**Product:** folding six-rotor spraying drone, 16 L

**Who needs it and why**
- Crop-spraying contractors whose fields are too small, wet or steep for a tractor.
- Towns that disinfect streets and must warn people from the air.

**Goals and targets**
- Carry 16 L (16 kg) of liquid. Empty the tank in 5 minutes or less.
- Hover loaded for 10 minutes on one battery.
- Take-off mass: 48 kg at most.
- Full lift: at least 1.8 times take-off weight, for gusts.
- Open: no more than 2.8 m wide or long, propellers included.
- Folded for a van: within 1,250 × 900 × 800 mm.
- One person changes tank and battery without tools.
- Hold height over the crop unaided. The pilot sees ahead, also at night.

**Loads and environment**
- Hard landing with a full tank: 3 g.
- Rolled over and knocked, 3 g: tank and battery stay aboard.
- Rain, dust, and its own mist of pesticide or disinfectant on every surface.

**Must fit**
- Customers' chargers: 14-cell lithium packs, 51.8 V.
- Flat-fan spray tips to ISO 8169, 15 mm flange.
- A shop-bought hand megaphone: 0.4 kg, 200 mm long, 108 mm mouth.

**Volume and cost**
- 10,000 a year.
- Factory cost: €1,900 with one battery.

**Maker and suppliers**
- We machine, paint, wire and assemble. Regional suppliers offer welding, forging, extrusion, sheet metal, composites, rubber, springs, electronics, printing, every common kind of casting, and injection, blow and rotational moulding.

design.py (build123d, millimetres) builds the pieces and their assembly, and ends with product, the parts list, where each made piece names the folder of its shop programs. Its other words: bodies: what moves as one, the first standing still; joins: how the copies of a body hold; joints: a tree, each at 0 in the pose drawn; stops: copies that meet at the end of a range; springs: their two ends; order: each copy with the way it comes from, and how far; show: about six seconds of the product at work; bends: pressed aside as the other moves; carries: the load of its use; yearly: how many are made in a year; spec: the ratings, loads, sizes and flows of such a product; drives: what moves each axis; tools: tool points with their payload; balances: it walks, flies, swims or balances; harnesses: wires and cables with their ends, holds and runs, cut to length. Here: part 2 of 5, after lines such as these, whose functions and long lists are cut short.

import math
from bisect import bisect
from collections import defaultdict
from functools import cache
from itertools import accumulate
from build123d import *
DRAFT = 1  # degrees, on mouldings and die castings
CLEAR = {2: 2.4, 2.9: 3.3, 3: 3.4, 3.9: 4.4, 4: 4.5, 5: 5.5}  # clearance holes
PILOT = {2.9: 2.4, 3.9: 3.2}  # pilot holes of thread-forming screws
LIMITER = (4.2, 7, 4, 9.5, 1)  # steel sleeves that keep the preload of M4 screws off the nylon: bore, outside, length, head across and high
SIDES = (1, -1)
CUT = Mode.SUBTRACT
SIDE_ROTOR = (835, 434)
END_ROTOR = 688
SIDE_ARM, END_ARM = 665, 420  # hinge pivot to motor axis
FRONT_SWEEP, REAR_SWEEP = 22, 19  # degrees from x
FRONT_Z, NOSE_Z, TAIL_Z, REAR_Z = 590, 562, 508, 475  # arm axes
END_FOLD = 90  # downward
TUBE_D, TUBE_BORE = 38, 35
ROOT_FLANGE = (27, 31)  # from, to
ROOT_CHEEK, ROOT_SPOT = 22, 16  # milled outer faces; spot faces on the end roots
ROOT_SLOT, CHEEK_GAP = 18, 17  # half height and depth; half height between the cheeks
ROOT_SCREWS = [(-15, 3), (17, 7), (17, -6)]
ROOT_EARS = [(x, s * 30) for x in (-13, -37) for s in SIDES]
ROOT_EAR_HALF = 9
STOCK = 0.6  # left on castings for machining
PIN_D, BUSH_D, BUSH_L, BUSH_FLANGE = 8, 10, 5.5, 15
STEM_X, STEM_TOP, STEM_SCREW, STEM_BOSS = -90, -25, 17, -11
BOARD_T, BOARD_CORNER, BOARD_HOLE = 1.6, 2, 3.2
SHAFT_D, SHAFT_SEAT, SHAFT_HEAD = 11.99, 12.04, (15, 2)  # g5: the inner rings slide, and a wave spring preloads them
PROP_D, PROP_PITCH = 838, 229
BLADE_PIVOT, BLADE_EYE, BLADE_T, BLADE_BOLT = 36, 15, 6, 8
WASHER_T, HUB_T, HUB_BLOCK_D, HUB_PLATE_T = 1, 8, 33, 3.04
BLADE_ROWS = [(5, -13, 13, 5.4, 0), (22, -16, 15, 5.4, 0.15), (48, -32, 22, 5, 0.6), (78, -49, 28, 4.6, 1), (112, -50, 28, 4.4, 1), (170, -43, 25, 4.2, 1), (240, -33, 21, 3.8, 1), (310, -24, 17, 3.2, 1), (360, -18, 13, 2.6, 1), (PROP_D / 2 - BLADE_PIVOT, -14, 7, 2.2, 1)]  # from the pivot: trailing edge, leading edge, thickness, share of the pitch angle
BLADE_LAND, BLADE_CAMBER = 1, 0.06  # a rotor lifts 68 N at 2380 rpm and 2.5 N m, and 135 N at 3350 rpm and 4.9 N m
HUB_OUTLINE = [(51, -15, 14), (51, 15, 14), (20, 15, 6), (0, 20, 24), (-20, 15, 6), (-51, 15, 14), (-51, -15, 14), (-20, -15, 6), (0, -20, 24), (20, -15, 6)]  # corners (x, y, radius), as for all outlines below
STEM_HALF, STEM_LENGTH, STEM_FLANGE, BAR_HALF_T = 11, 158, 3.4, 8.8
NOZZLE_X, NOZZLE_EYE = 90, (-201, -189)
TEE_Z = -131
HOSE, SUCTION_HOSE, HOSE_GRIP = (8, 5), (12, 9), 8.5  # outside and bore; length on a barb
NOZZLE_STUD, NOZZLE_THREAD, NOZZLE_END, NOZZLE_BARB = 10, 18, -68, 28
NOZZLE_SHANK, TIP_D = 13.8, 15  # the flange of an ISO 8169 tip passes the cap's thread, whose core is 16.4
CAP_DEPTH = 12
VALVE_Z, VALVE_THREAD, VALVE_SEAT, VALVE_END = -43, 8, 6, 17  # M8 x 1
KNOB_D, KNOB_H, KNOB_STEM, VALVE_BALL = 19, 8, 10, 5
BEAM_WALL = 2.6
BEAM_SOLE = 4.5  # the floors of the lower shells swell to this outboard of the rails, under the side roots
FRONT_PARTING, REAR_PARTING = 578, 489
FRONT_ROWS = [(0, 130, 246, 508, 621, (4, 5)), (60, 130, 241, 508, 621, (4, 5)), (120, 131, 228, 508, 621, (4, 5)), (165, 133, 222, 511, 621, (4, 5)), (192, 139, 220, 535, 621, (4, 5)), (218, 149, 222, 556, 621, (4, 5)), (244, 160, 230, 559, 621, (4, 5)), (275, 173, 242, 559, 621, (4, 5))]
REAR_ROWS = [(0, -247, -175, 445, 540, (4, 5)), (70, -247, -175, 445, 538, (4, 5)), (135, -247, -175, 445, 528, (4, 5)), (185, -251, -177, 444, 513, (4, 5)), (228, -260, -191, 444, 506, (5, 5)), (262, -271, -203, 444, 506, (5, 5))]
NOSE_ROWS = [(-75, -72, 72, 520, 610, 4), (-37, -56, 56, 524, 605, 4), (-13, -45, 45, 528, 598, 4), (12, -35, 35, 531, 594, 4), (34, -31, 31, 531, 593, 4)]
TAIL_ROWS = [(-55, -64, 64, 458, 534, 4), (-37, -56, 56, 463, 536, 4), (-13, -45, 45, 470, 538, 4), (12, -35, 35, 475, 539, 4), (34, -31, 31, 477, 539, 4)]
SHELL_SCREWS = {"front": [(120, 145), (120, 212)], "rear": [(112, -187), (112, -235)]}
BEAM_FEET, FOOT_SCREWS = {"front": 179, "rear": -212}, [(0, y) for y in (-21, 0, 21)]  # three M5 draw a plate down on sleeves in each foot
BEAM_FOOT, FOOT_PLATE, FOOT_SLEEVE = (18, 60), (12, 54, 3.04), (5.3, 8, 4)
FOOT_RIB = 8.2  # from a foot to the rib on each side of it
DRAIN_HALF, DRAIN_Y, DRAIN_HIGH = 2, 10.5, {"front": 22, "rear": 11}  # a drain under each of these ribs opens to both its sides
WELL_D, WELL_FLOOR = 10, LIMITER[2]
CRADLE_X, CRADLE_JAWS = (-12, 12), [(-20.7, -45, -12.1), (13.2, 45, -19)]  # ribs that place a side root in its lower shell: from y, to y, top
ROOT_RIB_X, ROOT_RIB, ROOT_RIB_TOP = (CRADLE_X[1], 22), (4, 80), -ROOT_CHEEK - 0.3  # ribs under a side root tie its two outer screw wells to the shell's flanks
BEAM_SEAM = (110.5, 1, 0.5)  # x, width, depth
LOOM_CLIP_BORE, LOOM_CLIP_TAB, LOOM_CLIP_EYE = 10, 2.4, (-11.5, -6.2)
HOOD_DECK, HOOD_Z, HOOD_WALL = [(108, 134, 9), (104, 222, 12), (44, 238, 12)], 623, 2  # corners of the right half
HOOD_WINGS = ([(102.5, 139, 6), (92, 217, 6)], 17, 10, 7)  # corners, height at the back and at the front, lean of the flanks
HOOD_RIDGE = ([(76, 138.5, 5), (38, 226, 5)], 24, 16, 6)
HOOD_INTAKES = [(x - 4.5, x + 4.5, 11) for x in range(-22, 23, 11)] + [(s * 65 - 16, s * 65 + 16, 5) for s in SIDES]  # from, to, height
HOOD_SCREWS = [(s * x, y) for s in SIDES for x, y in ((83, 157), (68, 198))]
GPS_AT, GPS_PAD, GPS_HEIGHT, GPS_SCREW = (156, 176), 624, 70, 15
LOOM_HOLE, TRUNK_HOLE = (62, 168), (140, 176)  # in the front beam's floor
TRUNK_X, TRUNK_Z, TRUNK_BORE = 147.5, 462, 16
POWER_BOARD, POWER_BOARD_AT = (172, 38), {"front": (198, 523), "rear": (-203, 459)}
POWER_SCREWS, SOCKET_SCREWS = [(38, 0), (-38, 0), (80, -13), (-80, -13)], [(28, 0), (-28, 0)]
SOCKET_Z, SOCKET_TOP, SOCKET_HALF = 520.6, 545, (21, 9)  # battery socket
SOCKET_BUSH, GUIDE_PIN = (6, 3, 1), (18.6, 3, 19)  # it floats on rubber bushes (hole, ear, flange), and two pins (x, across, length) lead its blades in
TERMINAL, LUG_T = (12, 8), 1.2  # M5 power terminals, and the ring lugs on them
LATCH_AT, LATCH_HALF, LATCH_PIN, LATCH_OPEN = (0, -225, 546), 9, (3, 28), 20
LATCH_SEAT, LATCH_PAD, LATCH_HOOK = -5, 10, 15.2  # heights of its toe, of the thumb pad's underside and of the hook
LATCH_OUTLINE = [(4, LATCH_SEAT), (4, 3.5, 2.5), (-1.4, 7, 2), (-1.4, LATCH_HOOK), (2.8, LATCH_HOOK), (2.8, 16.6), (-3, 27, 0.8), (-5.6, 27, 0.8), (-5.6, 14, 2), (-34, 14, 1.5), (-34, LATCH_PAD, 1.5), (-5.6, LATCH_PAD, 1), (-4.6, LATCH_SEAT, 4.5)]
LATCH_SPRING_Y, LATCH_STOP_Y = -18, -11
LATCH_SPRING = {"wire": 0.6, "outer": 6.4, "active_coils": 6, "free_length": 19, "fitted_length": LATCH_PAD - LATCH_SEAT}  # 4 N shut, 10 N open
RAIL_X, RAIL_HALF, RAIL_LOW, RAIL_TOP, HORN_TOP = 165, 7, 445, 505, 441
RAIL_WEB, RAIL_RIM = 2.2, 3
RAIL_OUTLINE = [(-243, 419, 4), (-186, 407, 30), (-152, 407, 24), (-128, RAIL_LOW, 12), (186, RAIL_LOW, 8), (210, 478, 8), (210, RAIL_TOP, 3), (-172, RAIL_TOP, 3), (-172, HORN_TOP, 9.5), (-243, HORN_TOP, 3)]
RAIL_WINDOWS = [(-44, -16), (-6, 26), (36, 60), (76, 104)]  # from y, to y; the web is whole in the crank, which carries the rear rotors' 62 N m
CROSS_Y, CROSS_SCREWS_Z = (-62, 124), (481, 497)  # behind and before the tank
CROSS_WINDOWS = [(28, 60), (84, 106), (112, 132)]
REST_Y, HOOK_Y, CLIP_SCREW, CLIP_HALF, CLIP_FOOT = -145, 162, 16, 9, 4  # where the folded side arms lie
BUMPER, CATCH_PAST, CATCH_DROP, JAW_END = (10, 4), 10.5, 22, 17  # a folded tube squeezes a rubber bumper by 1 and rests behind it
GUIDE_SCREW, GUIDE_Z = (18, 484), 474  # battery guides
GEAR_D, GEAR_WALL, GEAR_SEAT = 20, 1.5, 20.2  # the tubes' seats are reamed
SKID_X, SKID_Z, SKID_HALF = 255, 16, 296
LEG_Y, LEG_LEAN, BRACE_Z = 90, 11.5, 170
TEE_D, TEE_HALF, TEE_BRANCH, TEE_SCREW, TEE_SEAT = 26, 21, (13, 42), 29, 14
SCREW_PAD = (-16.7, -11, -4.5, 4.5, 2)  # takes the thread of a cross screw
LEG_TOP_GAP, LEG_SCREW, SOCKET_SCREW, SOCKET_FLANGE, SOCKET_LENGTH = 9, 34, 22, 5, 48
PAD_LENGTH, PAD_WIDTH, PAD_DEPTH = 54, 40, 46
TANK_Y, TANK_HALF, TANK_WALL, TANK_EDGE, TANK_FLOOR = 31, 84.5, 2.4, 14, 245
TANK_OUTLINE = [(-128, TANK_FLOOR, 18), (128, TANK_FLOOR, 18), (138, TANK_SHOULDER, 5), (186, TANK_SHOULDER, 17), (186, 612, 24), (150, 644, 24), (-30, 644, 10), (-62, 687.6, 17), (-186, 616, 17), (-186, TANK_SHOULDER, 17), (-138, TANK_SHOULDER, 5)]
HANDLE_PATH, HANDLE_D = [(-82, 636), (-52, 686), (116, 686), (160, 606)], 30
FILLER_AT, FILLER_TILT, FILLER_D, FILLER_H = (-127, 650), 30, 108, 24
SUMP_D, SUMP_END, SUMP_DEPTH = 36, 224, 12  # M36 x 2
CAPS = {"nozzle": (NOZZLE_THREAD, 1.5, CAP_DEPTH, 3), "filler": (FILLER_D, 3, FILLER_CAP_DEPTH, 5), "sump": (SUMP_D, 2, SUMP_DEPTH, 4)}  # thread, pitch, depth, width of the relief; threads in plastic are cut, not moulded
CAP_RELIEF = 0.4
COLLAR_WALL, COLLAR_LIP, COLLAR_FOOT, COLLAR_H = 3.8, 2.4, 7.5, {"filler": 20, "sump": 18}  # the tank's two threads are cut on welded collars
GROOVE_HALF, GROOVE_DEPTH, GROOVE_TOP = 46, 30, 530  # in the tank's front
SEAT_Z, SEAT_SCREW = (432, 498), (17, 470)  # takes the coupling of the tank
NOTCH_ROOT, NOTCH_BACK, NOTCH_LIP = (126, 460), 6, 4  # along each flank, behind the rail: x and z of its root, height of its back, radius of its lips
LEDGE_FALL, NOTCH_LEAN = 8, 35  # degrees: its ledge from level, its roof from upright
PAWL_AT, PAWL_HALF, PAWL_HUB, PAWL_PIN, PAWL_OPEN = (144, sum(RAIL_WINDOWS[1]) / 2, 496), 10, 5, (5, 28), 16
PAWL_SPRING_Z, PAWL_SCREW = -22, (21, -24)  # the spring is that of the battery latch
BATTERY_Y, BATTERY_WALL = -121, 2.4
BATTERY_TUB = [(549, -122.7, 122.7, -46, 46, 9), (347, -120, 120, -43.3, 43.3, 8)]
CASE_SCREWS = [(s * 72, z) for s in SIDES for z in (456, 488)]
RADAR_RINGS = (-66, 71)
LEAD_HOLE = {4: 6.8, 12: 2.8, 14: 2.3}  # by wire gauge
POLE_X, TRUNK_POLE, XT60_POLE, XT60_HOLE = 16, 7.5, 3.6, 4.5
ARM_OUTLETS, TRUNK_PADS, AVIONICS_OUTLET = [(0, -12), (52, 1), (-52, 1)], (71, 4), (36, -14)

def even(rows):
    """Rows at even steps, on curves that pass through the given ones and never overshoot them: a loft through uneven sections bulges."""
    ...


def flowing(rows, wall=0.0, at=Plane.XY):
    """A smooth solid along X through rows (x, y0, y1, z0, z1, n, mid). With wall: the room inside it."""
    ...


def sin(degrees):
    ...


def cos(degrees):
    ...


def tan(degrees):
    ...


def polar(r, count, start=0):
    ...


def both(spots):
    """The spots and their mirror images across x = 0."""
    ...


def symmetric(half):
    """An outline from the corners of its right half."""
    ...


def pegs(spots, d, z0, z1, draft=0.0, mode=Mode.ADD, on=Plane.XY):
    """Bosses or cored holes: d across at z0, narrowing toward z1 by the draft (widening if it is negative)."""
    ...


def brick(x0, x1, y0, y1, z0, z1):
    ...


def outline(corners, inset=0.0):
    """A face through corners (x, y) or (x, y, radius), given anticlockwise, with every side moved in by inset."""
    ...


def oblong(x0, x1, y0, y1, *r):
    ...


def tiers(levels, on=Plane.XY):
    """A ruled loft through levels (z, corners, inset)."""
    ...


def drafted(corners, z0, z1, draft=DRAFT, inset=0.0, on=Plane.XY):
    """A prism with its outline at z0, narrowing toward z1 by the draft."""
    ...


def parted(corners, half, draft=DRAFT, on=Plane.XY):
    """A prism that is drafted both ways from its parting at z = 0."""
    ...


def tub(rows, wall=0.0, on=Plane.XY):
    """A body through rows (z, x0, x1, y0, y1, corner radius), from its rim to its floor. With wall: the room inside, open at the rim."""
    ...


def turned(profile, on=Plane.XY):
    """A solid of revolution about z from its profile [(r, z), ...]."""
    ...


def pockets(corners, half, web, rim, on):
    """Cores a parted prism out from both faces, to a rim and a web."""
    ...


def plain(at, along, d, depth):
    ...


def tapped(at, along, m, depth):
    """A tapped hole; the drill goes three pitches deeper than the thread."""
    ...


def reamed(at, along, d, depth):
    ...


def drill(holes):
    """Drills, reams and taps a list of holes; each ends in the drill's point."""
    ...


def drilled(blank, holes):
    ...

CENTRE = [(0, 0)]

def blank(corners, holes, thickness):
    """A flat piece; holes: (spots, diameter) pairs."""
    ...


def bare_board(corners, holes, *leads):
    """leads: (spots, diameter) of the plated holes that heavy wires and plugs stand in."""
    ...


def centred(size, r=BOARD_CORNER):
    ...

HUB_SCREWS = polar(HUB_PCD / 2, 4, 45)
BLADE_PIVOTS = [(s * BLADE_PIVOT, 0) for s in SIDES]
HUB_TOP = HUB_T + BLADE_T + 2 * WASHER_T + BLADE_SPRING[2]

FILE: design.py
HUB_HOLES = [tapped((x, y, HUB_T), (0, 0, -1), 6, HUB_T + 2) for x, y in BLADE_PIVOTS] + [plain((x, y, HUB_TOP), (0, 0, -1), 3.2, HUB_TOP + 1) for x, y in HUB_SCREWS]


@cache
def hub_casting():
    with BuildPart() as hub:
        add(drafted(HUB_OUTLINE, HUB_T, 0))
        add(drafted(HUB_OUTLINE, 0, HUB_T - 3, 3, 2.8), mode=CUT)
        pegs(BLADE_PIVOTS, 12, HUB_T - 1, 0, 2)
        add(drafted(centred((HUB_BLOCK_D, HUB_BLOCK_D + 1), 9), HUB_T, 0, 2))
        pegs(CENTRE, HUB_BLOCK_D, HUB_T, HUB_TOP, 2)  # spaces the plate, and stops the blades
        for end in (0, HUB_TOP):
            pegs(CENTRE, SHAFT_HEAD[0] + 0.3, end, HUB_T, 2, CUT)  # pilots on the shaft's head
            for spots, d in ((polar(12, 4), 4.8), (HUB_SCREWS, 2.8)):
                pegs(spots, d, end, HUB_T + math.copysign(1.2, end - HUB_T), 2, CUT)
        pegs(BLADE_PIVOTS, 4.2, 0, HUB_T, 2, CUT)
    return hub.part


def make_blade_hub():
    return drilled(hub_casting(), HUB_HOLES)


HUB_PLATE_HOLES = [(BLADE_PIVOTS, BLADE_BOLT + 0.15), (HUB_SCREWS, CLEAR[3]), (CENTRE, 9)]


def make_hub_plate():
    return blank(HUB_OUTLINE, HUB_PLATE_HOLES, HUB_PLATE_T)


def blade_stations(hand):
    """For each station, points along the chord from the trailing edge: the camber line, and half the thickness there."""
    rows = [(x, y0, y1, *(y * share * PROP_PITCH / (2 * math.pi * (x + BLADE_PIVOT)) for y in (y0, y1)), t, share) for x, y0, y1, t, share in BLADE_ROWS]
    foil = [(0, 0), (0.15, 0.3), (0.35, 0.68), (0.55, 0.95), (0.7, 1), (0.85, 0.82), (0.95, 0.42), (1, 0)]
    return [[(Vector(x, hand * (y0 + (y1 - y0) * f), z0 + (z1 - z0) * f + share * 4 * BLADE_CAMBER * (y1 - y0) * f * (1 - f)), (BLADE_LAND + (t - BLADE_LAND) * full) / 2) for f, full in foil] for x, y0, y1, z0, z1, (t, _), share in even(rows)]


def blade(hand):
    sections = []
    for station in blade_stations(hand):
        upper, lower = ([p + Vector(0, 0, s * half) for p, half in station] for s in SIDES)
        along = [abs(p.Y - upper[0].Y) / abs(upper[-1].Y - upper[0].Y) for p in upper]
        sections.append(Wire([Edge.make_spline(upper, parameters=along), Edge.make_line(upper[-1], lower[-1]), Edge.make_spline(lower, parameters=along), Edge.make_line(lower[0], upper[0])]))
    with BuildPart() as part:
        add(Solid.make_loft(sections))
        add(turned([(0, -BLADE_T / 2), (BLADE_EYE - 0.1, -BLADE_T / 2), (BLADE_EYE, 0), (BLADE_EYE - 0.1, BLADE_T / 2), (0, BLADE_T / 2)], Plane.XY.rotated((0, 0, 180))))
        add(tiers([(z, oblong(-30, 0.6 - BLADE_EYE, -9, 9), -abs(z) * tan(DRAFT)) for z in (-4, 0, 4)]), mode=CUT)  # flat for the gate
        Hole((BLADE_BOLT + 0.2) / 2)
    return part.part


def make_blade_ccw():
    return blade(1)


def make_blade_cw():
    return blade(-1)


# ---- Spray bars

BAR_HALF = [(STEM_HALF, -2), (STEM_HALF, 3 - STEM_LENGTH, 4), (NOZZLE_X - 24, NOZZLE_EYE[1] + 12, 20), (NOZZLE_X - 7, NOZZLE_EYE[1] - 3), (NOZZLE_X - 7, NOZZLE_EYE[0] + 0.5), (NOZZLE_X - 17, NOZZLE_EYE[0] + 0.5, 4), (NOZZLE_X - 30, NOZZLE_EYE[1] - 3, 10)]
BAR_OUTLINE = [*[(-x, *rest) for x, *rest in BAR_HALF], (0, -STEM_LENGTH - 14, 30), *BAR_HALF[::-1]]
BAR_HOLES = [plain((s * STEM_SCREW, 0, 0), (0, 0, -1), CLEAR[3.9], 6) for s in SIDES] + [plain((-STEM_HALF, 0, TEE_Z), (1, 0, 0), 7, 2 * STEM_HALF + 2)]


def eye_cores():
    """The pins that form the nozzles' eyes, from below."""
    r = NOZZLE_STUD / 2 + 0.05
    return [Solid.make_cone(r, r + 60 * tan(0.6), 60, Plane((s * NOZZLE_X, 0, NOZZLE_EYE[1] + 0.5), z_dir=(0, 0, -1))) for s in SIDES]


@cache
def spray_bar_moulding():
    """Stem and bar have an I section."""
    with BuildPart() as bar:
        add(parted(BAR_OUTLINE, BAR_HALF_T, 2, Plane.XZ))
        hollows = [oblong(3 - STEM_HALF, STEM_HALF - 3, -STEM_LENGTH - 13, -2.6, 1), *[[(s * 10.4, -STEM_LENGTH - 14.5, 1), (s * 61.5, NOZZLE_EYE[1] - 0.3, 12), (s * 74, NOZZLE_EYE[0] + 3.3, 1), (s * 81, NOZZLE_EYE[0] + 3.3, 1), (s * 81, NOZZLE_EYE[0] + 7, 1), (s * 64.5, NOZZLE_EYE[1] + 9.3, 17), (s * 10.4, 1 - STEM_LENGTH, 1)][::s] for s in SIDES]]
        add([drafted(hollow, s * BAR_HALF_T, s * 1.4, 2, on=Plane.XZ) for hollow in hollows for s in SIDES], mode=CUT)
        add(parted(oblong(-STEM_SCREW - 7, STEM_SCREW + 7, -STEM_FLANGE, 0, 1), 10, 0.6, Plane.XZ))  # flange
        for s in SIDES:
            add(Solid.make_cylinder(9, 20, Plane((s * NOZZLE_X, 0, NOZZLE_EYE[0] - 4))) & parted(oblong(-120, 120, *NOZZLE_EYE), 10, 0.6, Plane.XZ))
        add(eye_cores(), mode=CUT)
    return bar.part


def make_spray_bar():
    return drilled(spray_bar_moulding(), BAR_HOLES)


def fine_thread(at, along, m, pitch, depth, run_out):
    """A cored hole, opened with the tap drill and tapped."""
    return {**plain(at, along, m - pitch, depth + run_out), "tap": m, "tap_depth": depth, "pitch": pitch}


def nozzle_cores():
    """The pins that form the outlet, the inlet and the bleed port."""
    outlet = turned([(0, -100), (6.25, -100), (5.8, NOZZLE_END + 7), (4.7, NOZZLE_END + 9), (4.1, -3), (0, -3)])
    inlet = turned([(0, -3), (1.45, -3), (2.1, 58), (0, 58)])
    return outlet, inlet, turned([(0, 0), (1, 0), (1, VALVE_SEAT - 1), (2.8, VALVE_SEAT + 1), (3.3, 48), (0, 48)], Plane((0, 0, VALVE_Z), z_dir=(1, 0, 0)))


BLEED_PORT = [fine_thread((VALVE_END, 0, VALVE_Z), (-1, 0, 0), VALVE_THREAD, 1, 7, 2), plain((VALVE_SEAT + 2.8, 6.3, VALVE_Z), (0, -1, 0), 1.5, 4)]  # the air leaves by the small hole behind the ball
CAP_THREAD, STUD_THREAD = (NOZZLE_END, NOZZLE_END + 9), (9, 18)


@cache
def nozzle_moulding():
    """Origin at the shoulder under the bar's eye; the bleed valve points along +x."""
    r, shank, stud = NOZZLE_THREAD / 2, NOZZLE_SHANK / 2, NOZZLE_STUD / 2
    with BuildPart() as body:
        add(turned([(0, NOZZLE_END), (r - 0.6, NOZZLE_END), (r, NOZZLE_END + 0.6), (r, CAP_THREAD[1]), (shank, CAP_THREAD[1] + 2), (shank, -4), (r, -2.5), (r, 0), (stud, 0), (stud, STUD_THREAD[0] - 3.6), (stud - 0.8, STUD_THREAD[0] - 2.8),
                    (stud - 0.8, STUD_THREAD[0] - 0.8), *((stud, z) for z in STUD_THREAD), (2.6, 19.5), (2.6, 24), (3.1, 24.3), (2.5, NOZZLE_BARB), (0, NOZZLE_BARB)]))
        pegs([(0, VALVE_Z)], VALVE_THREAD + 4.6, 0, VALVE_END, on=Plane.YZ)
        for core in nozzle_cores():
            add(core, mode=CUT)
    return body.part


def make_nozzle_body():
    return drilled(nozzle_moulding(), BLEED_PORT)


def fluted(d, high, flutes):
    """The outside of a cap or knob with grip ribs."""
    with BuildPart() as cap:
        pegs(CENTRE, d, 0, high, DRAFT)
        chamfer(cap.edges().sort_by(Axis.Z)[-1], 0.8)
        rib = drafted(oblong(d / 2 - 1.5, d / 2 + 2, -1.3, 1.3, 0.6), 0, high - 1.5)
        with PolarLocations(0, flutes):
            add(rib)
    return cap.part


def cap_bore(kind):
    """The inside of a screw cap as moulded: mouth at z = 0, floor above it."""
    d, pitch, depth, _ = CAPS[kind]
    pegs(CENTRE, d - 1.082 * pitch - STOCK, 0, depth, 0.6, CUT)


def threaded_cap(moulding, kind):
    """The thread ends in a relief, which keeps the gasket in."""
    d, _, depth, relief = CAPS[kind]
    with BuildPart() as cap:
        add(moulding)
        pegs(CENTRE, d, 0, depth, mode=CUT)
        pegs(CENTRE, d + CAP_RELIEF, depth - relief, depth, mode=CUT)
    return cap.part


SEAL_T, TIP_FLANGE = 1.6, 2


@cache
def nozzle_cap_moulding():
    with BuildPart() as cap:
        add(fluted(NOZZLE_THREAD + 5.4, CAP_DEPTH + 2.4, 6))
        add([drafted(oblong(*sorted((s * 9.5, s * 15)), -1.6, 1.6, 0.6), 0, CAP_DEPTH) for s in SIDES])  # wings
        cap_bore("nozzle")
        Hole(5.1)
    return cap.part


def make_nozzle_cap():
    return threaded_cap(nozzle_cap_moulding(), "nozzle")


def make_valve_knob():
    """Its stem presses a rubber ball into the bleed port."""
    r = VALVE_THREAD / 2
    with BuildPart() as knob:
        add(fluted(KNOB_D, KNOB_H, 8))
        add(turned([(0, -KNOB_STEM), (r - 1, -KNOB_STEM), (r - 0.03, 1 - KNOB_STEM), (r + 0.04, 0), (0, 0)]))
        pegs(CENTRE, KNOB_D - 5.4, KNOB_H, 2.4, DRAFT, CUT)
        pegs(CENTRE, 3, 2.4, 2.5 - KNOB_STEM, 2, CUT)
    return knob.part


def make_spray_tip():
    with BuildPart() as tip:
        add(turned([(2.5, 0), (TIP_D / 2, 0), (TIP_D / 2, TIP_FLANGE), (4.95, TIP_FLANGE), (4.95, 8), (3.5, 9.5), (0.4, 9.5), (0.4, 7.5), (2.5, 6)]))
        add(brick(-6, 6, -0.5, 0.5, 8.2, 10), mode=CUT)  # the slit that spreads the fan
    return tip.part


def make_tip_strainer():
    """Its rim is the tip's gasket; its check valve stops the drip when the pump stands."""
    with BuildPart() as strainer:
        add(turned([(3, 0), (TIP_D / 2, 0), (TIP_D / 2, -2), (4.2, -2), (4, -22), (2, -22)]))
    return strainer.part


def make_hose_end(d, bore):
    """Origin at the barb's tip."""
    with BuildPart() as end:
        pegs(CENTRE, d + 0.4, 0, -HOSE_GRIP)
        pegs(CENTRE, d + 1.4, -3, -8)
        add(brick(-2, 2, d / 2, d / 2 + 3, -3, -8))  # ear
        pegs(CENTRE, bore, 0, -HOSE_GRIP, mode=CUT)
    return end.part


def make_hose_tee():
    """Its run passes through the stem, where the hose's clamp keeps it; the inlet points up."""
    barb = lambda start, end: [(0, 0), (3.55, 0), (3.55, start), (2.6, start), (2.6, end - 4), (3.1, end - 4), (2.4, end), (0, end)]
    with BuildPart() as tee:
        for way, start, end in TEE_PORTS:
            add(turned(barb(start, end), Plane((TEE_FORK, 0, 0), z_dir=way)))
        with Locations((TEE_FORK, 0, 0)):
            Box(10, 9, 9)
        for way, start, end in TEE_PORTS:
            pegs(CENTRE, 3.2 if way[2] else 3.4, 0, end, mode=CUT, on=Plane((TEE_FORK, 0, 0), z_dir=way))
    return tee.part


TEE_FORK = -STEM_HALF - 5
TEE_PORTS = [((1, 0, 0), 27.5, 36.5), ((-1, 0, 0), 6, 16), ((0, 0, 1), 8, 18)]


def make_radio_antenna():
    with BuildPart() as antenna:
        add(turned([(0, 8), (3, 8), (3, 0), (7, 0), (7, -8), (5.5, -14), (4, -94), (2.5, -97), (0, -97)]))
    return antenna.part


# ---- Beams

ARMS = {  # heading, rotor's place, height, length, roll of the hinge, fold, hand of the propeller, and where its blades point
    "nose": (90, (0, END_ROTOR), NOSE_Z, END_ARM, -90, END_FOLD, 1, 80),
    "front left": (180 - FRONT_SWEEP, (-SIDE_ROTOR[0], SIDE_ROTOR[1]), FRONT_Z, SIDE_ARM, 0, 90 + FRONT_SWEEP, -1, 103),
    "rear left": (180 + REAR_SWEEP, (-SIDE_ROTOR[0], -SIDE_ROTOR[1]), REAR_Z, SIDE_ARM, 180, 90 + REAR_SWEEP, 1, 72),
    "tail": (270, (0, -END_ROTOR), TAIL_Z, END_ARM, -90, END_FOLD, -1, 125),
    "rear right": (-REAR_SWEEP, (SIDE_ROTOR[0], -SIDE_ROTOR[1]), REAR_Z, SIDE_ARM, 0, 90 + REAR_SWEEP, 1, 35),
    "front right": (FRONT_SWEEP, SIDE_ROTOR, FRONT_Z, SIDE_ARM, 180, 90 + FRONT_SWEEP, -1, 75),
}
BEAMS = {"front": (FRONT_ROWS, NOSE_ROWS, FRONT_PARTING, RAIL_TOP, ("nose", "front left", "front right")), "rear": (REAR_ROWS, TAIL_ROWS, REAR_PARTING, HORN_TOP, ("tail", "rear left", "rear right"))}


def pod_at(arm):
    heading, (x, y), z = ARMS[arm][:3]
    return Pos(x, y, z) * Rot(0, 0, heading)


def arm_at(arm):
    return pod_at(arm) * Pos(-ARMS[arm][3], 0, 0)


def hinge_at(arm):
    return arm_at(arm) * Rot(ARMS[arm][4], 0, 0)


def point(at, x=0.0, y=0.0, z=0.0):
    return [round(v, 4) for v in (at * Pos(x, y, z)).position]


def way(at, x, y, z):
    return [round(v, 6) for v in ((at * Pos(x, y, z)).position - at.position).normalized()]


def power_board_at(beam):
    return Pos(0, *POWER_BOARD_AT[beam]) * Rot(0, 0, 0 if beam == "front" else 180)


def beam_feet(beam):
    return [Pos(s * RAIL_X, BEAM_FEET[beam], BEAMS[beam][3]) for s in SIDES]


def arm_seats(arm, side):
    """Where a shell is screwed to a hinge root: (x, y, z of the root's face)."""
    if ARMS[arm][3] == END_ARM:
        return [point(hinge_at(arm), x, -side * ROOT_EAR_HALF, z) for x, z in ROOT_EARS]
    return [point(hinge_at(arm), x, y, side * cos(ARMS[arm][4]) * ROOT_CHEEK) for x, y in ROOT_SCREWS]


def root_seats(beam, side):
    return [seat for arm in BEAMS[beam][4] for seat in arm_seats(arm, side)]


def cradle(arm):
    """Each jaw has a lead-in at its top."""
    jaws = [(oblong(x - 1.4, x + 1.4, *sorted((y0 * cos(ARMS[arm][4]), y1 * cos(ARMS[arm][4])))), top) for x in CRADLE_X for y0, y1, top in CRADLE_JAWS]
    ribs = [arm_at(arm) * Pos(x, 0, 0) * drafted(centred(ROOT_RIB, 1), ROOT_RIB_TOP, ROOT_RIB_TOP - 15, -0.6) for x in ROOT_RIB_X]
    return [arm_at(arm) * tiers([(top - 41, jaw, -0.4), (top - 1, jaw, 0), (top, jaw, 0.7)]) for jaw, top in jaws] + ribs


def beam_drains(beam):
    """Cored from below, through the floor and into the root of each foot's ribs."""
    drain = drafted(oblong(-DRAIN_HALF, DRAIN_HALF, -DRAIN_HALF, DRAIN_HALF), DRAIN_HIGH[beam], -1, -3)
    return [foot * Pos(s * FOOT_RIB, DRAIN_Y, 0) * drain for foot in beam_feet(beam) for s in SIDES]


def loom_clip_at(beam, side):
    """A shell screw holds each side arm's cable clip between the two shells' posts."""
    x, y = SHELL_SCREWS[beam][beam == "front"]
    return Pos(side * x, y, BEAMS[beam][2])


def beam_wells(beam, side):
    """Screw wells: x, y, z of the face that bears, thickness of the floor, hole."""
    joint = (WELL_FLOOR, CLEAR[3.9]) if side > 0 else (14, PILOT[3.9])
    under_clip = lambda y: LOOM_CLIP_TAB * (side < 0 and y == loom_clip_at(beam, 1).position.Y)
    return [(*seat, WELL_FLOOR, LIMITER[1]) for seat in root_seats(beam, side)] + [(x, y, BEAMS[beam][2] - under_clip(y), *joint) for x, y in both(SHELL_SCREWS[beam])]


def well_cones(beam, side, wall=0.0, sunk=True):
    cones = []
    for x, y, z, floor, _ in beam_wells(beam, side):
        r, low = WELL_D / 2 + wall, floor - wall if sunk else floor - WELL_FLOOR
        stem = [(0, low)] if sunk or floor == WELL_FLOOR else [(0, 0), (4, 0), (4.2, low)]
        cones.append(turned([*stem, (r, low), (r + 80 * tan(0.7), 80), (0, 80)], Plane((x, y, z), z_dir=(0, 0, side))))
    return cones


@cache
def beam_body(beam, side, wall=0.0):
    """The beam with its neck, and with the hood and antenna pads above or the feet below."""
    rows, neck, mid, seat, arms = BEAMS[beam]
    swell = wall * (BEAM_SOLE / BEAM_WALL - 1) * (side < 0)
    whole = tuple((s * x, y0, y1, z0 + swell * (x > RAIL_X), *rest, mid) for s, part in ((-1, rows[:0:-1]), (1, rows)) for x, y0, y1, z0, *rest in part)
    with BuildPart() as body:
        add(flowing(whole, wall))
        add(flowing(tuple((*row, mid) for row in neck), wall, Plane((*point(arm_at(arms[0]))[:2], 0), x_dir=way(arm_at(arms[0]), 1, 0, 0))))
        if side < 0:
            add([foot * drafted(centred(BEAM_FOOT, 7), FOOT_SLEEVE[2] * wall / BEAM_WALL, 34, -DRAFT, wall) for foot in beam_feet(beam)])
        elif beam == "front":
            add(tiers([(588, symmetric(HOOD_DECK), wall), (HOOD_Z - wall, symmetric(HOOD_DECK), 4 + wall)]))
            pegs(both([GPS_AT]), 47 - 2 * wall, GPS_PAD - wall, 600, -4)
    return body.part

def beam_windows(beam):
    """The slots that the side arms' tongues swing through."""
    windows, mid = [], BEAMS[beam][2]
    for arm in BEAMS[beam][4][1:]:
        corners, z = oblong(-37, 45, *sorted((16 * cos(ARMS[arm][4]), 60 * cos(ARMS[arm][4])))), ARMS[arm][2]
        windows.append(arm_at(arm) * tiers([(h, corners, abs(z + h - mid) * tan(2)) for h in (-ROOT_SLOT - 0.6, mid - z, ROOT_SLOT + 0.6)]))
    return windows


def latch_mount():
    """Two ears, the stops of toe and pad, and the seat of the spring."""
    stop = (LATCH_PAD + LATCH_STOP_Y * sin(LATCH_OPEN)) / cos(LATCH_OPEN)
    inner, outer, low = LATCH_HALF + 0.3, LATCH_PIN[1] / 2, -14
    with BuildPart() as mount:
        add([drafted(oblong(*sorted((s * inner, s * (outer - 0.3))), -12, 4.9, 1), low, 5, 0.6) for s in SIDES])
        add(drafted(oblong(-inner - 1, inner + 1, 2, 4.4), LATCH_SEAT, low, -0.6))
        add(drafted(oblong(-inner - 1, inner + 1, LATCH_STOP_Y, LATCH_STOP_Y + 1.8), stop, low, -0.6))
        pegs([(0, LATCH_SPRING_Y)], 7.6, LATCH_SEAT, low, -DRAFT)
        pegs([(0, LATCH_SPRING_Y)], 4.8, LATCH_SEAT, LATCH_SEAT + 3, 5)
        pegs([(0, LATCH_SPRING_Y)], 2.4, LATCH_SEAT + 3, LATCH_SEAT - 4, DRAFT, CUT)
    return mount.part


@cache
def beam_shell(beam, side):
    rows, _, mid, seat, arms = BEAMS[beam]
    board = power_board_at(beam)
    posts, board_z = [point(board, x, y)[:2] for x, y in POWER_SCREWS], board.position.Z
    with BuildPart() as room:
        add(beam_body(beam, side, BEAM_WALL))
        for cone in well_cones(beam, side, 2.2, sunk=False):
            add(cone, mode=CUT)
        if side < 0:
            pegs(posts, 8, board_z, board_z - 20, -DRAFT, CUT)
            add([drafted(oblong(x - 0.8, x + 0.8, -280, 280), (seat + mid) / 2, seat, -0.6) for x in (a * RAIL_X + b * FOOT_RIB for a in SIDES for b in SIDES)], mode=CUT)
            add([jaw for arm in arms[1:] for jaw in cradle(arm)], mode=CUT)
        elif beam == "front":
            pegs(HOOD_SCREWS, 6.5, HOOD_Z - 9, HOOD_Z, -DRAFT, CUT)
    with BuildPart() as shell:
        add(beam_body(beam, side))
        split(bisect_by=Plane.XY.offset(mid), keep=Keep.TOP if side > 0 else Keep.BOTTOM)
        add([cone & brick(-300, 300, -300, 300, mid, mid - side * 30) for cone, (_, _, z, *_) in zip(well_cones(beam, side, 2.2, sunk=False), beam_wells(beam, side)) if side * (z - mid) < 0])
        inboard = min(rows[0][1:3], key=abs)
        add(brick(-9, 9, inboard - 0.9, inboard + 0.9, mid, mid + 2.5 * side))  # land for the gate
        add(room.part, mode=CUT)
        for arm in arms:
            add(arm_at(arm) * tiers([(mid - ARMS[arm][2] + h, oblong(ROOT_FLANGE[0] - 0.2, 120, -60, 60), -abs(h) * tan(DRAFT)) for h in (-side, 80 * side)]), mode=CUT)
        add(beam_windows(beam), mode=CUT)
        add(well_cones(beam, side), mode=CUT)
        add([Solid.make_cylinder(hole / 2, floor + 1, Plane((x, y, z - side * 0.5), z_dir=(0, 0, side))) for x, y, z, floor, hole in beam_wells(beam, side)], mode=CUT)
        if side > 0:
            add([Pos(x, y, mid) * turned([(4.1, 0.5), (4.15, -1.5), (4.8, -2.5), (6.2, -2.5), (6.4, 0.5)]) for x, y in both([SHELL_SCREWS[beam][beam == "rear"]])])  # collars that find two posts of the lower shell
            for arm in arms[1:]:
                pegs([point(arm_at(arm))[:2]], PIN_D, ARMS[arm][2] + ROOT_CHEEK + 1, ARMS[arm][2] + 50, -DRAFT, CUT)  # shows the pin's head
        if side < 0:
            pegs([point(foot, *spot)[:2] for foot in beam_feet(beam) for spot in FOOT_SCREWS], FOOT_SLEEVE[1], seat - 1, seat + FOOT_SLEEVE[2], mode=CUT)
            pegs(posts, 4, board_z, board_z - 8, mode=CUT)  # for M3 inserts
            add(beam_drains(beam), mode=CUT)
            add(arm_at(arms[0]) * brick(-ROOT_SLOT, 40, -ROOT_SLOT - 0.6, ROOT_SLOT + 0.6, -60, -20), mode=CUT)  # the end arm folds through here, and stops on the edge
            if beam == "front":
                pegs([*both([LOOM_HOLE]), TRUNK_HOLE], 22, seat, seat + 14, mode=CUT)
        elif beam == "front":
            x, wide, deep = BEAM_SEAM
            add([drafted(oblong(s * x - wide / 2, s * x + wide / 2, 120, 250), mid - 1, HOOD_Z, -0.6) - beam_body(beam, side, deep) for s in SIDES], mode=CUT)
            pegs(HOOD_SCREWS, PILOT[2.9], HOOD_Z - 9, HOOD_Z + 1, mode=CUT)
            pegs(both([GPS_AT]), 8, GPS_PAD - 4, GPS_PAD, mode=CUT)
            pegs(both([(GPS_AT[0], GPS_AT[1] + s * GPS_SCREW) for s in SIDES]), CLEAR[2.9], GPS_PAD - 4, GPS_PAD, mode=CUT)
        else:
            add(board * drafted(centred([2 * half + 1.5 for half in SOCKET_HALF], 3), 70, 90, 0), mode=CUT)
            add(Pos(LATCH_AT) * latch_mount() - beam_body(beam, side, BEAM_WALL / 2))
    return shell.part


TRUNK_ENTRY = [plain((TRUNK_X, -174, TRUNK_Z + 4), (0, -1, 0), TRUNK_BORE, 10)]
LATCH_BORE = [reamed(Vector(LATCH_AT) + (LATCH_PIN[1] / 2, 0, 0), (-1, 0, 0), LATCH_PIN[0] - 0.03, LATCH_PIN[1] + 1)]  # press fit


def make_front_beam_upper():
    return beam_shell("front", 1)


def make_front_beam_lower():
    return beam_shell("front", -1)


def make_rear_beam_upper():
    return drilled(beam_shell("rear", 1), LATCH_BORE)


def make_rear_beam_lower():
    return drilled(beam_shell("rear", -1), TRUNK_ENTRY)


FOOT_PLATE_BLANK = centred(FOOT_PLATE, 4.5), [(FOOT_SCREWS, CLEAR[5])]


def make_foot_plate():
    return blank(*FOOT_PLATE_BLANK, FOOT_PLATE[2])


def make_battery_latch():
    """The battery's ledge pushes the hook back on its way down; a thumb on the pad frees it."""
    with BuildPart() as latch:
        add(parted(LATCH_OUTLINE, LATCH_HALF, 0.6, Plane.YZ))
        pegs([(0, LATCH_SPRING_Y)], 4.8, LATCH_PAD + 0.5, LATCH_PAD - 2.5, 8)
        for s in SIDES:
            pegs(CENTRE, LATCH_PIN[0] + 0.2, 0, s * LATCH_HALF, -0.6, CUT, Plane.YZ)
            pegs([(-2, LATCH_HOOK + 3.4)], 3.2, s * LATCH_HALF, s, 0.6, CUT, Plane.YZ)
    return latch.part


def make_latch_spring():
    return ring(LATCH_SPRING["outer"] - 2 * LATCH_SPRING["wire"], LATCH_SPRING["outer"], LATCH_SPRING["fitted_length"])


def make_cable_clip():
    with BuildPart() as clip:
        with BuildSketch(Plane.YZ):
            with Locations(LOOM_CLIP_EYE):
                Circle((LOOM_CLIP_BORE + LOOM_CLIP_TAB) / 2)
            add(outline(oblong(LOOM_CLIP_EYE[0], 4.5, -LOOM_CLIP_TAB, 0)))
            with Locations(LOOM_CLIP_EYE):
                Circle(LOOM_CLIP_BORE / 2, mode=CUT)
        extrude(amount=4.75, both=True)
        Hole(CLEAR[3.9] / 2)
    return clip.part


def hood_facet(half, back, front, lean, wall):
    """A wedge whose roof falls toward the nose."""
    (_, y0, _), (_, y1, _) = half
    roof = Plane((0, y0, back - wall), x_dir=(1, 0, 0), z_dir=(0, back - front, y1 - y0))
    with BuildPart() as wedge:
        add(tiers([(0, symmetric(half), wall), (back + 1, symmetric([(x - lean, y, r) for x, y, r in half]), wall + 2)]))
        split(bisect_by=roof, keep=Keep.BOTTOM)
    return wedge.part


def hood_body(wall=0.0):
    return hood_facet(*HOOD_WINGS, wall) + hood_facet(*HOOD_RIDGE, wall)


def hood_intakes():
    return [drafted(oblong(x0, x1, 208, 232), 0, high, 5) for x0, x1, high in HOOD_INTAKES]


def make_hood_lid():
    """The deck under its intakes is closed, so that no spray reaches the power board."""
    with BuildPart() as lid:
        add(hood_body())
        add(hood_body(HOOD_WALL), mode=CUT)
        add(hood_intakes(), mode=CUT)
        for x, y in HOOD_SCREWS:
            add(Solid.make_cone(5, 5.4, 20, Plane((x, y, 0))) & hood_body(HOOD_WALL / 2))
        pegs(HOOD_SCREWS, 6.6, 2.4, 20, -DRAFT, CUT)
        pegs(HOOD_SCREWS, CLEAR[2.9], 0, 3, mode=CUT)
    return lid.part


def dome_body(wall=0.0):
    return turned([(0, 0), (22 - wall, 0), (21.4 - wall, 17 - wall / 2), (16.5 - wall, 23 - wall / 2), (11 - wall, GPS_HEIGHT - 3 - wall / 2), (8 - wall / 2, GPS_HEIGHT - wall), (0, GPS_HEIGHT - wall)])


def make_antenna_dome():
    spots = [(0, s * GPS_SCREW) for s in SIDES]
    with BuildPart() as dome:
        add(dome_body())
        add(dome_body(1.8), mode=CUT)
        for x, y in spots:
            add(Solid.make_cone(2.9, 3.5, 50, Plane((x, y, 0))) & dome_body(0.9))
        pegs(spots, PILOT[2.9], 0, 10, 0.6, CUT)
    return dome.part


def make_satellite_antenna():
    with BuildPart() as antenna:
        add(turned([(0, 0), (10.5, 0), (10.5, 7), (7.5, 7), (7.5, 56), (0, 56)]))
    return antenna.part


def make_power_board():
    trunk = both([(TRUNK_PADS[0], TRUNK_PADS[1] + s * TRUNK_POLE) for s in SIDES])
    outlets = [(x + s * XT60_POLE, y) for x, y in ARM_OUTLETS for s in SIDES]
    return bare_board(centred(POWER_BOARD), POWER_SCREWS + SOCKET_SCREWS, (both([(POLE_X, 0)]) + trunk, LEAD_HOLE[4]), (outlets, XT60_HOLE))


def make_power_terminal():
    """Origin on the board's top; its spigot is soldered in a plated hole."""
    (d, high), r = TERMINAL, LEAD_HOLE[4] / 2 - 0.04
    with BuildPart() as terminal:
        add(turned([(0, -BOARD_T - 0.6), (r, -BOARD_T - 0.6), (r, 0), (d / 2, 0), (d / 2, high), (2.5, high), (2.5, -0.5), (0, -0.5)]))
    return terminal.part


BLADE_CONTACTS, BLADE_REACH = both([(1.5, 0.8), (5.5, 2), (9.8, 2), (14.1, 2)]), 14  # x, thickness: three blades to a pole


def make_battery_socket():
    (hole, ear, flange), (x, d, reach), face = SOCKET_BUSH, GUIDE_PIN, SOCKET_TOP - SOCKET_Z
    with BuildPart() as socket:
        add(drafted(centred([2 * half for half in SOCKET_HALF], 3), 0, face - 0.5, 0))  # the battery rests on its guides, not here
        add(drafted(centred((66, 14), 5), flange, flange + ear, 0))
        pegs(SOCKET_SCREWS, hole, 0, flange + ear, mode=CUT)
        add([Pos(s * x, 0, face) * turned([(0, -1), (d / 2, -1), (d / 2, reach - 3), (0.4, reach), (0, reach)]) for s in SIDES])
        add([tiers([(face + z, oblong(x - t / 2, x + t / 2, -5, 5), inset) for z, inset in ((-1, 0), (BLADE_REACH - 1.5, 0), (BLADE_REACH, t / 3))]) for x, t in BLADE_CONTACTS])
    return socket.part


def make_socket_bush():
    hole, ear, flange = SOCKET_BUSH
    with BuildPart() as bush:
        add(ring(3.1, hole + 2, ear + 2 * flange))
        add(Pos(0, 0, flange) * ring(hole + 0.1, hole + 3, ear), mode=CUT)
    return bush.part


def make_battery_plug():
    x, d, reach = GUIDE_PIN
    with BuildPart() as plug:
        add(drafted(centred([2 * half for half in SOCKET_HALF], 3), 0, 22, 0))
        add(drafted(centred((64, 14), 5), 10, 13, 0))
        pegs(SOCKET_SCREWS, CLEAR[2.9], 10, 13, mode=CUT)
        add([Pos(s * x, 0) * turned([(0, 0), (d / 2 + 0.7, 0), (d / 2 + 0.1, 1.5), (d / 2 + 0.1, reach + 1), (0, reach + 1)]) for s in SIDES], mode=CUT)
        add([tiers([(z, oblong(x - t / 2, x + t / 2, -5.5, 5.5), inset) for z, inset in ((0, -0.7), (2, 0), (BLADE_REACH + 1, 0))]) for x, t in BLADE_CONTACTS], mode=CUT)  # funnels, then the sprung contacts
    return plug.part


# ---- Rails


def rail_seats():
    """Upright tapped holes of a side rail: y, z of the face, the way in, and the thread."""
    feet = [(BEAM_FEET[beam] + y, BEAMS[beam][3], -1, 5) for beam in BEAMS for _, y in FOOT_SCREWS]
    return feet + [(REST_Y + s * CLIP_SCREW, RAIL_TOP, -1, 4) for s in SIDES] + [(a * LEG_Y + b * SOCKET_SCREW, RAIL_LOW, 1, 4) for a in SIDES for b in SIDES]


RAIL_BOLTS = [(y, z) for y in CROSS_Y for z in CROSS_SCREWS_Z]
MOUNT_TAPS = [(PAWL_AT[1] + s * PAWL_SCREW[0], PAWL_AT[2] + PAWL_SCREW[1]) for s in SIDES]
RAIL_TAPS = [(HOOK_Y + s * CLIP_SCREW, REAR_Z) for s in SIDES] + [(BATTERY_Y + s * GUIDE_SCREW[0], GUIDE_SCREW[1]) for s in SIDES] + MOUNT_TAPS
SIDE_RAIL_HOLES = [tapped((0, y, z), (0, 0, s), m, 10.5) for y, z, s, m in rail_seats()] + [tapped((RAIL_HALF, y, z), (-1, 0, 0), 4, 16) for y, z in RAIL_TAPS] + [plain((RAIL_HALF, y, z), (-1, 0, 0), CLEAR[4], 15) for y, z in RAIL_BOLTS]


def twin_pegs(spots, d, half, on=Plane.XY):
    for s in SIDES:
        pegs(spots, d, 0, s * half, 2, on=on)


def rail_window(y0, y1):
    return oblong(y0, y1, RAIL_LOW + 9, RAIL_TOP - 9, 8)


@cache
def side_rail_casting():
    with BuildPart() as rail:
        add(parted(RAIL_OUTLINE, RAIL_HALF, on=Plane.YZ))
        pockets(RAIL_OUTLINE, RAIL_HALF, RAIL_WEB, RAIL_RIM, Plane.YZ)
        add([parted(rail_window(*span), 2, 0, Plane.YZ) for span in RAIL_WINDOWS], mode=CUT)
        add([parted(oblong(y - m / 2 - 1.8, y + m / 2 + 1.8, *sorted((z + s, z + s * 16)), 1.5), m / 2 + 2.5, 2, Plane.YZ) for y, z, s, m in rail_seats()])
        add([parted(oblong(y - RAIL_WEB / 2, y + RAIL_WEB / 2, RAIL_LOW + 1, RAIL_TOP - 1), RAIL_HALF - 1, 2, Plane.YZ) for y, _ in MOUNT_TAPS])  # ribs carry the tank latch's screws to the rims
        twin_pegs(RAIL_BOLTS + RAIL_TAPS, 9, RAIL_HALF, Plane.YZ)
    return rail.part


def make_side_rail():
    return drilled(side_rail_casting(), SIDE_RAIL_HOLES)


CROSS_HALF = RAIL_X - RAIL_HALF
CROSS_TAPS = CASE_SCREWS + both([SEAT_SCREW])
CROSS_RAIL_HOLES = [tapped((s * CROSS_HALF, 0, z), (-s, 0, 0), 4, 12.5) for s in SIDES for z in CROSS_SCREWS_Z] + [tapped((x, RAIL_HALF, z), (0, -1, 0), 4, 16) for x, z in CROSS_TAPS]


@cache
def cross_rail_casting():
    """Its two lugs point to -y, and centre the tank."""
    corners = oblong(-CROSS_HALF, CROSS_HALF, RAIL_LOW, RAIL_TOP - 1, 3)
    with BuildPart() as rail:
        add(parted(corners, RAIL_HALF, on=Plane.XZ))
        pockets(corners, RAIL_HALF, RAIL_WEB, RAIL_RIM - 0.6, Plane.XZ)
        add([parted(oblong(*sorted((s * x0, s * x1)), RAIL_LOW + 8, RAIL_TOP - 9, 6), 2, 0, Plane.XZ) for x0, x1 in CROSS_WINDOWS for s in SIDES], mode=CUT)
        pegs(both([(TRUNK_X - 1, TRUNK_Z)]), TRUNK_BORE, -2, 2, mode=CUT, on=Plane.XZ)
        add([parted(oblong(*sorted((s * (CROSS_HALF - 1), s * (CROSS_HALF - 18))), z - 3.8, z + 3.8, 1.5), 4.5, 2, Plane.XZ) for s in SIDES for z in CROSS_SCREWS_Z])
        add([drafted(oblong(*sorted((s * 137, s * 141)), 477, 497, 1.5), 0, 32, on=Plane.XZ) for s in SIDES])
        twin_pegs(CROSS_TAPS, 9, RAIL_HALF, Plane.XZ)
    return rail.part


def make_cross_rail():
    return drilled(cross_rail_casting(), CROSS_RAIL_HOLES)


REST_TUBE = (point(arm_at("front right"))[0] - RAIL_X, FRONT_Z - RAIL_TOP)
HOOK_TUBE = point(arm_at("rear right"))[0] - RAIL_X - RAIL_HALF


def make_arm_rest():
    """The horn that a folded front arm lies in. Origin on the rail's top, x outward."""
    x, z = REST_TUBE
    horn = [(-6, 1), (10, 1), (22, z - 44, 20), (x + JAW_END, z - 31, 3), (x + JAW_END, z - CATCH_DROP, 1), (x + 2, z - CATCH_DROP), (x + 2, z + 28, 3), (x - 23, z + 26, 16), (x - 34, z - 4, 20), (-6, z - 40, 20)]
    with BuildPart() as rest:
        add(parted(horn, CLIP_HALF, on=Plane.XZ))
        pockets(horn, CLIP_HALF, 2.4, 2.4, Plane.XZ)
        for s in SIDES:
            add(Solid.make_cone(TUBE_D / 2 + 2.7, TUBE_D / 2 + 2.5, CLIP_HALF, Plane((x, 0, z), z_dir=(0, -s, 0))) & brick(0, x, -20, 20, 0, 200))
            pegs([(x, z)], TUBE_D + 0.04, 0, s * CLIP_HALF, -DRAFT, CUT, Plane.XZ)
        add(tiers([(h, oblong(x, x + 9, z - TUBE_D / 2 - 0.4, z + TUBE_D / 2 + 0.4), -abs(h) * tan(DRAFT)) for h in (-10, 0, 10)], Plane.XZ), mode=CUT)
        add(clip_foot())
    return rest.part


def clip_holes():
    return [Solid.make_cone(CLEAR[4] / 2, CLEAR[4] / 2 - 0.1, 5, Plane((0, s * CLIP_SCREW, 0))) for s in SIDES]


def clip_foot():
    reach = CLIP_SCREW + 6
    with BuildPart() as foot:
        extrude(Plane.YZ.offset(-8) * outline([(-reach, 0), (reach, 0), (reach, CLIP_FOOT - 0.1), (0, CLIP_FOOT + 0.15), (-reach, CLIP_FOOT - 0.1)]), 20, dir=(1, 0, 0))
        add(parted(oblong(-6.5, 10.5, -5, 10), reach, on=Plane.XZ), mode=Mode.INTERSECT)
        add(clip_holes(), mode=CUT)
    return foot.part


def make_arm_hook():
    """The hook that a folded rear arm lies in. Origin on the rail's outer face, z outward, x down."""
    z = HOOK_TUBE
    hook = [(-6, 1), (10, 1), (35, z - 14, 10), (32, z + JAW_END, 2), (CATCH_DROP, z + JAW_END, 1), (CATCH_DROP, z - 4), (-23, z - 4, 1), (-21, z - 16, 10)]
    with BuildPart() as rest:
        add(parted(hook, CLIP_HALF, on=Plane.XZ))
        pockets(hook, CLIP_HALF, 2.6, 2.8, Plane.XZ)
        add(parted(hook, CLIP_HALF, 2, Plane.XZ) & turned([(0, -10), (22, -10), (22.2, 0), (22, 10), (0, 10)], Plane((0, 0, z), z_dir=(0, 1, 0))))
        for s in SIDES:
            pegs([(0, z)], TUBE_D + 0.04, 0, s * CLIP_HALF, -DRAFT, CUT, Plane.XZ)
        add(clip_foot())
    return rest.part


GUIDE_DEPTH = CROSS_HALF - BATTERY_TUB[0][2] - 0.2
GUIDE = [(0, -50, 50, GUIDE_Z, SOCKET_TOP + 0.35, 4), (-GUIDE_DEPTH, -49.4, 49.4, GUIDE_Z + 0.6, SOCKET_TOP - 0.25, 4)]
GUIDE_RIB = [(45.2, GUIDE_Z + 6, 1), (47.9, GUIDE_Z + 6, 1), (48.8, SOCKET_TOP - 4), (47.4, SOCKET_TOP - 4), (45.95, SOCKET_TOP - 9)]  # follows the battery's taper, with a lead-in


def make_battery_guide():
    """Origin on the rail's inner face, x outward."""
    with BuildPart() as guide:
        add(tub(GUIDE, on=Plane.YZ))
        add(tub(GUIDE, 2, Plane.YZ), mode=CUT)
        add([drafted([(s * y, *rest) for y, *rest in GUIDE_RIB][::s], 1 - GUIDE_DEPTH, -GUIDE_DEPTH - 16, 0.6, on=Plane.YZ) for s in SIDES])
        pegs(both([GUIDE_SCREW]), 12, 0, 1 - GUIDE_DEPTH, -DRAFT, on=Plane.YZ)
        pegs(both([GUIDE_SCREW]), 8, -3, -GUIDE_DEPTH - 1, -DRAFT, CUT, Plane.YZ)
        pegs(both([GUIDE_SCREW]), CLEAR[4], 0, -4, mode=CUT, on=Plane.YZ)
    return guide.part


# ---- Landing gear

LEG_SPAN = (RAIL_LOW - SKID_Z) / cos(LEG_LEAN)  # along the leg, from the skid's axis to the rail
BRACE_UP = (BRACE_Z - SKID_Z) / cos(LEG_LEAN)
BRACE_X = SKID_X - BRACE_UP * sin(LEG_LEAN)
GEAR_TUBES = {  # from, to along z, and cross holes (z, direction in degrees from x)
    "leg": (TEE_BRANCH[0], round(LEG_SPAN - LEG_TOP_GAP - 0.5), [(TEE_SCREW, 0), (BRACE_UP, 0), (LEG_SPAN - LEG_SCREW, 0)]),
    "skid": (-SKID_HALF, SKID_HALF, [(-LEG_Y, 0), (LEG_Y, 0)]),
    "brace": (TEE_BRANCH[0] - LEG_Y, LEG_Y - TEE_BRANCH[0], [(TEE_SCREW - LEG_Y, 0), (LEG_Y - TEE_SCREW, 0), (0, 90 - LEG_LEAN)]),
    "cross bar": (-int(BRACE_X - TEE_BRANCH[0]), int(BRACE_X - TEE_BRANCH[0]), [(TEE_SCREW - BRACE_X, 90), (BRACE_X - TEE_SCREW, 90), *[(z, 0) for z in RADAR_RINGS]]),
}


def gear_holes(kind):
    return [plain((GEAR_D / 2 * cos(a), GEAR_D / 2 * sin(a), z), (-cos(a), -sin(a), 0), 4.2, GEAR_D + 1) for z, a in GEAR_TUBES[kind][2]]


def gear_tube(kind):
    start, end, _ = GEAR_TUBES[kind]
    with BuildPart() as tube:
        with BuildSketch(Plane.XY.offset(start)):
            Circle(GEAR_D / 2)
            Circle(GEAR_D / 2 - GEAR_WALL, mode=CUT)
        extrude(amount=end - start)
        drill(gear_holes(kind))
    return tube.part


def make_leg():
    return gear_tube("leg")


def make_skid():
    return gear_tube("skid")


def make_brace():
    return gear_tube("brace")


def make_cross_bar():
    return gear_tube("cross bar")


def tee_cores():
    """The bores: both halves of the run, and the branch."""
    r = GEAR_SEAT / 2 - STOCK
    bore = [(r, 0), (r + 0.35, 35), (0, 35)]
    return [turned([(0, 0), *bore], Plane((0, 0, 0), z_dir=(s, 0, 0))) for s in SIDES] + [turned([(0, -12), (r - 1.2, -12), (r - 1, 0), *bore], Plane.ZX.offset(TEE_BRANCH[0]))]


TEE_BORES = [reamed((TEE_HALF, 0, 0), (-1, 0, 0), GEAR_SEAT, 2 * TEE_HALF + 1), reamed((0, TEE_BRANCH[1], 0), (0, -1, 0), GEAR_SEAT, TEE_BRANCH[1] - TEE_BRANCH[0] + 0.5)]


@cache
def tube_tee_moulding():
    """The run lies along x and the branch along y; the cross screws enter from +z."""
    spots = [(0, 0), (0, TEE_SCREW)]
    with BuildPart() as tee:
        pegs(CENTRE, TEE_D, -TEE_HALF, TEE_HALF, on=Plane.YZ)
        pegs(CENTRE, TEE_D - 0.6, 0, TEE_BRANCH[1], on=Plane.ZX)
        pegs(spots, 9.5, 0, TEE_SEAT, 2)
        pegs(spots, 9.8, 0, -19, 2)
        for core in tee_cores():
            add(core, mode=CUT)
        pegs(spots, 4.2, 0, TEE_SEAT, mode=CUT)
        pegs(spots, PILOT[3.9], -19, 0, 0.6, CUT)
    return tee.part


def make_tube_tee():
    return drilled(tube_tee_moulding(), TEE_BORES)


SOCKET_FACE = Plane.XY.rotated((0, LEG_LEAN, 0))
SOCKET_OFFSET = RAIL_X - SKID_X + LEG_SPAN * sin(LEG_LEAN)
LEG_SOCKET_HOLES = [plain(SOCKET_FACE.from_local_coords((SOCKET_OFFSET, s * SOCKET_SCREW, 0)), -SOCKET_FACE.z_dir, CLEAR[4], 7) for s in SIDES] + [plain((TEE_SEAT, 0, -LEG_SCREW), (-1, 0, 0), 4.2, 8), tapped((-9, 0, -LEG_SCREW), (-1, 0, 0), 4, 9)]
LEG_SOCKET_HOLES.insert(0, reamed((0, 0, -SOCKET_LENGTH), (0, 0, 1), GEAR_SEAT, SOCKET_LENGTH - LEG_TOP_GAP))


@cache
def leg_socket_casting():
    """Origin where the leg's axis meets the rail's underside; the flange slants by the leg's lean."""
    with BuildPart() as socket:
        add(drafted([(-15, -12, 8), (-10, -29, 5), (4, -29, 5), (15.5, -10, 10), (15.5, 10, 10), (4, 29, 5), (-10, 29, 5), (-15, 12, 8)], 5, -12, 0.6, -0.5))
        add(SOCKET_FACE * brick(-40, 40, -40, 40, -SOCKET_FLANGE, 0), mode=Mode.INTERSECT)
        add(Solid.make_cone(TEE_SEAT - 0.25, TEE_SEAT + 0.5, SOCKET_LENGTH, Plane((0, 0, -SOCKET_LENGTH))) & SOCKET_FACE * brick(-40, 40, -40, 40, -60, -1))
        add(drafted(oblong(*SCREW_PAD), 5, -LEG_SCREW - 5, 0.6) & SOCKET_FACE * brick(-40, 40, -40, 40, -60, 0))
        pegs(CENTRE, GEAR_SEAT - 1.4, -LEG_TOP_GAP, -SOCKET_LENGTH, -0.6, CUT)
        pegs(CENTRE, GEAR_D - 2 * GEAR_WALL, -LEG_TOP_GAP, -3, 2, CUT)
    return socket.part


def make_leg_socket():
    return drilled(leg_socket_casting(), LEG_SOCKET_HOLES)


def make_skid_pad():
    section = centred((PAD_WIDTH, 2 * SKID_Z), 12)
    with BuildPart() as pad:
        add(tiers([(0, section, 3), (5, section, 0), (PAD_LENGTH - 8, section, 0), (PAD_LENGTH - 2.5, section, 2.5), (PAD_LENGTH, section, 7)]))
        pegs(CENTRE, GEAR_D - 1, 0, PAD_DEPTH, mode=CUT)
    return pad.part


# ---- Tank

FILLER = Plane((FILLER_AT[0], 0, FILLER_AT[1]), x_dir=(cos(FILLER_TILT), 0, sin(FILLER_TILT)), z_dir=(-sin(FILLER_TILT), 0, cos(FILLER_TILT)))
SUMP_HOLE = [plain((0, 0, SUMP_END + COLLAR_LIP), (0, 0, 1), 23, 4)]


def ledge(x):
    """The height of the notch's ledge at x."""
    return NOTCH_ROOT[1] - (x - NOTCH_ROOT[0]) * tan(LEDGE_FALL)


def tank_notch(side, wall):
    (x, z), out = NOTCH_ROOT, NOTCH_ROOT[0] + 14
    corners = [(x, z, 2), (out, ledge(out)), (out, z + NOTCH_BACK + (out - x) / tan(NOTCH_LEAN)), (x, z + NOTCH_BACK, 4)]
    corners = [(side * x, *rest) for x, *rest in corners][::side]
    return tiers([(y, corners, -wall - abs(y) * tan(DRAFT)) for y in (-TANK_HALF - 1, 0, TANK_HALF + 1)], Plane.XZ)


@cache
def tank_body(wall=0.0, neck=FILLER_H - COLLAR_LIP):
    with BuildPart() as tank:
        with BuildSketch(Plane.XZ):
            add(outline(TANK_OUTLINE, wall))
        extrude(amount=TANK_HALF - wall, both=True, taper=DRAFT)
        with BuildLine(Plane.XZ) as path:
            FilletPolyline(*HANDLE_PATH, radius=24)
        with BuildSketch(Plane(path.line @ 0, z_dir=path.line % 0, x_dir=(0, 1, 0))):
            Circle(HANDLE_D / 2 - wall)
        sweep(path=path.line)
        fillet(tank.edges(Select.NEW), 3 + wall)
        ends = tank.edges().group_by(Axis.Y)
        fillet(ends[0] + ends[-1], TANK_EDGE - wall)
        for on, half, depth, top in ((Plane.ZX.rotated((0, 90, 0)), GROOVE_HALF, GROOVE_DEPTH, GROOVE_TOP), (Plane.XZ, 34, 13, 470)):  # the front groove takes outlet and meter
            corners = oblong(-half, half, *sorted((200 * on.y_dir.Z, top * on.y_dir.Z)), 14)
            groove = drafted(corners, TANK_HALF + 3, TANK_HALF - depth - wall, 8, -wall, on)
            add(groove.fillet(4 + wall, groove.faces().sort_by(Axis((0, 0, 0), on.z_dir))[0].edges()), mode=CUT)
            fillet(tank.edges(Select.NEW), 6 - wall)
        for side in SIDES:
            add(tank_notch(side, wall), mode=CUT)
            fillet(tank.edges(Select.NEW), NOTCH_LIP - wall)
        for d, end, on in ((FILLER_D, neck + wall, FILLER), (SUMP_D, TANK_FLOOR - SUMP_END - COLLAR_LIP - wall, Plane((0, 0, TANK_FLOOR), z_dir=(0, 0, -1)))):
            r, foot = d / 2 - COLLAR_WALL - wall, 3 - wall * tan(22.5)
            add(turned([(0, foot - 7), (r + 7, foot - 7), (r, foot), (r, end), (0, end)], on))  # necks
    return tank.part


def make_tank():
    with BuildPart() as tank:
        add(tank_body())
        add(tank_body(TANK_WALL), mode=CUT)
        drill(SUMP_HOLE)
    return tank.part


def collar_foot(kind):
    """The diameter that the thread runs out on."""
    return CAPS[kind][0] - 1.3 * CAPS[kind][1]


def collar(kind, stock=0.0):
    """With stock: as moulded. Its lip is butt-welded to the trimmed end of the tank's neck with a hot plate; the bore only centres it."""
    d = CAPS[kind][0]
    with BuildPart() as part:
        pegs(CENTRE, d + stock, COLLAR_H[kind], 0, -0.6 if stock else 0)
        pegs(CENTRE, d - 2 * COLLAR_WALL + 0.1, COLLAR_H[kind] - COLLAR_LIP, 0, -0.6, CUT)
        pegs(CENTRE, d - 2 * (COLLAR_WALL + TANK_WALL), COLLAR_H[kind], 0, -0.6, CUT)
        if not stock:
            add(ring(collar_foot(kind), d + 1, COLLAR_FOOT), mode=CUT)
    return part.part


def make_filler_collar():
    return collar("filler")


def make_sump_collar():
    return collar("sump")
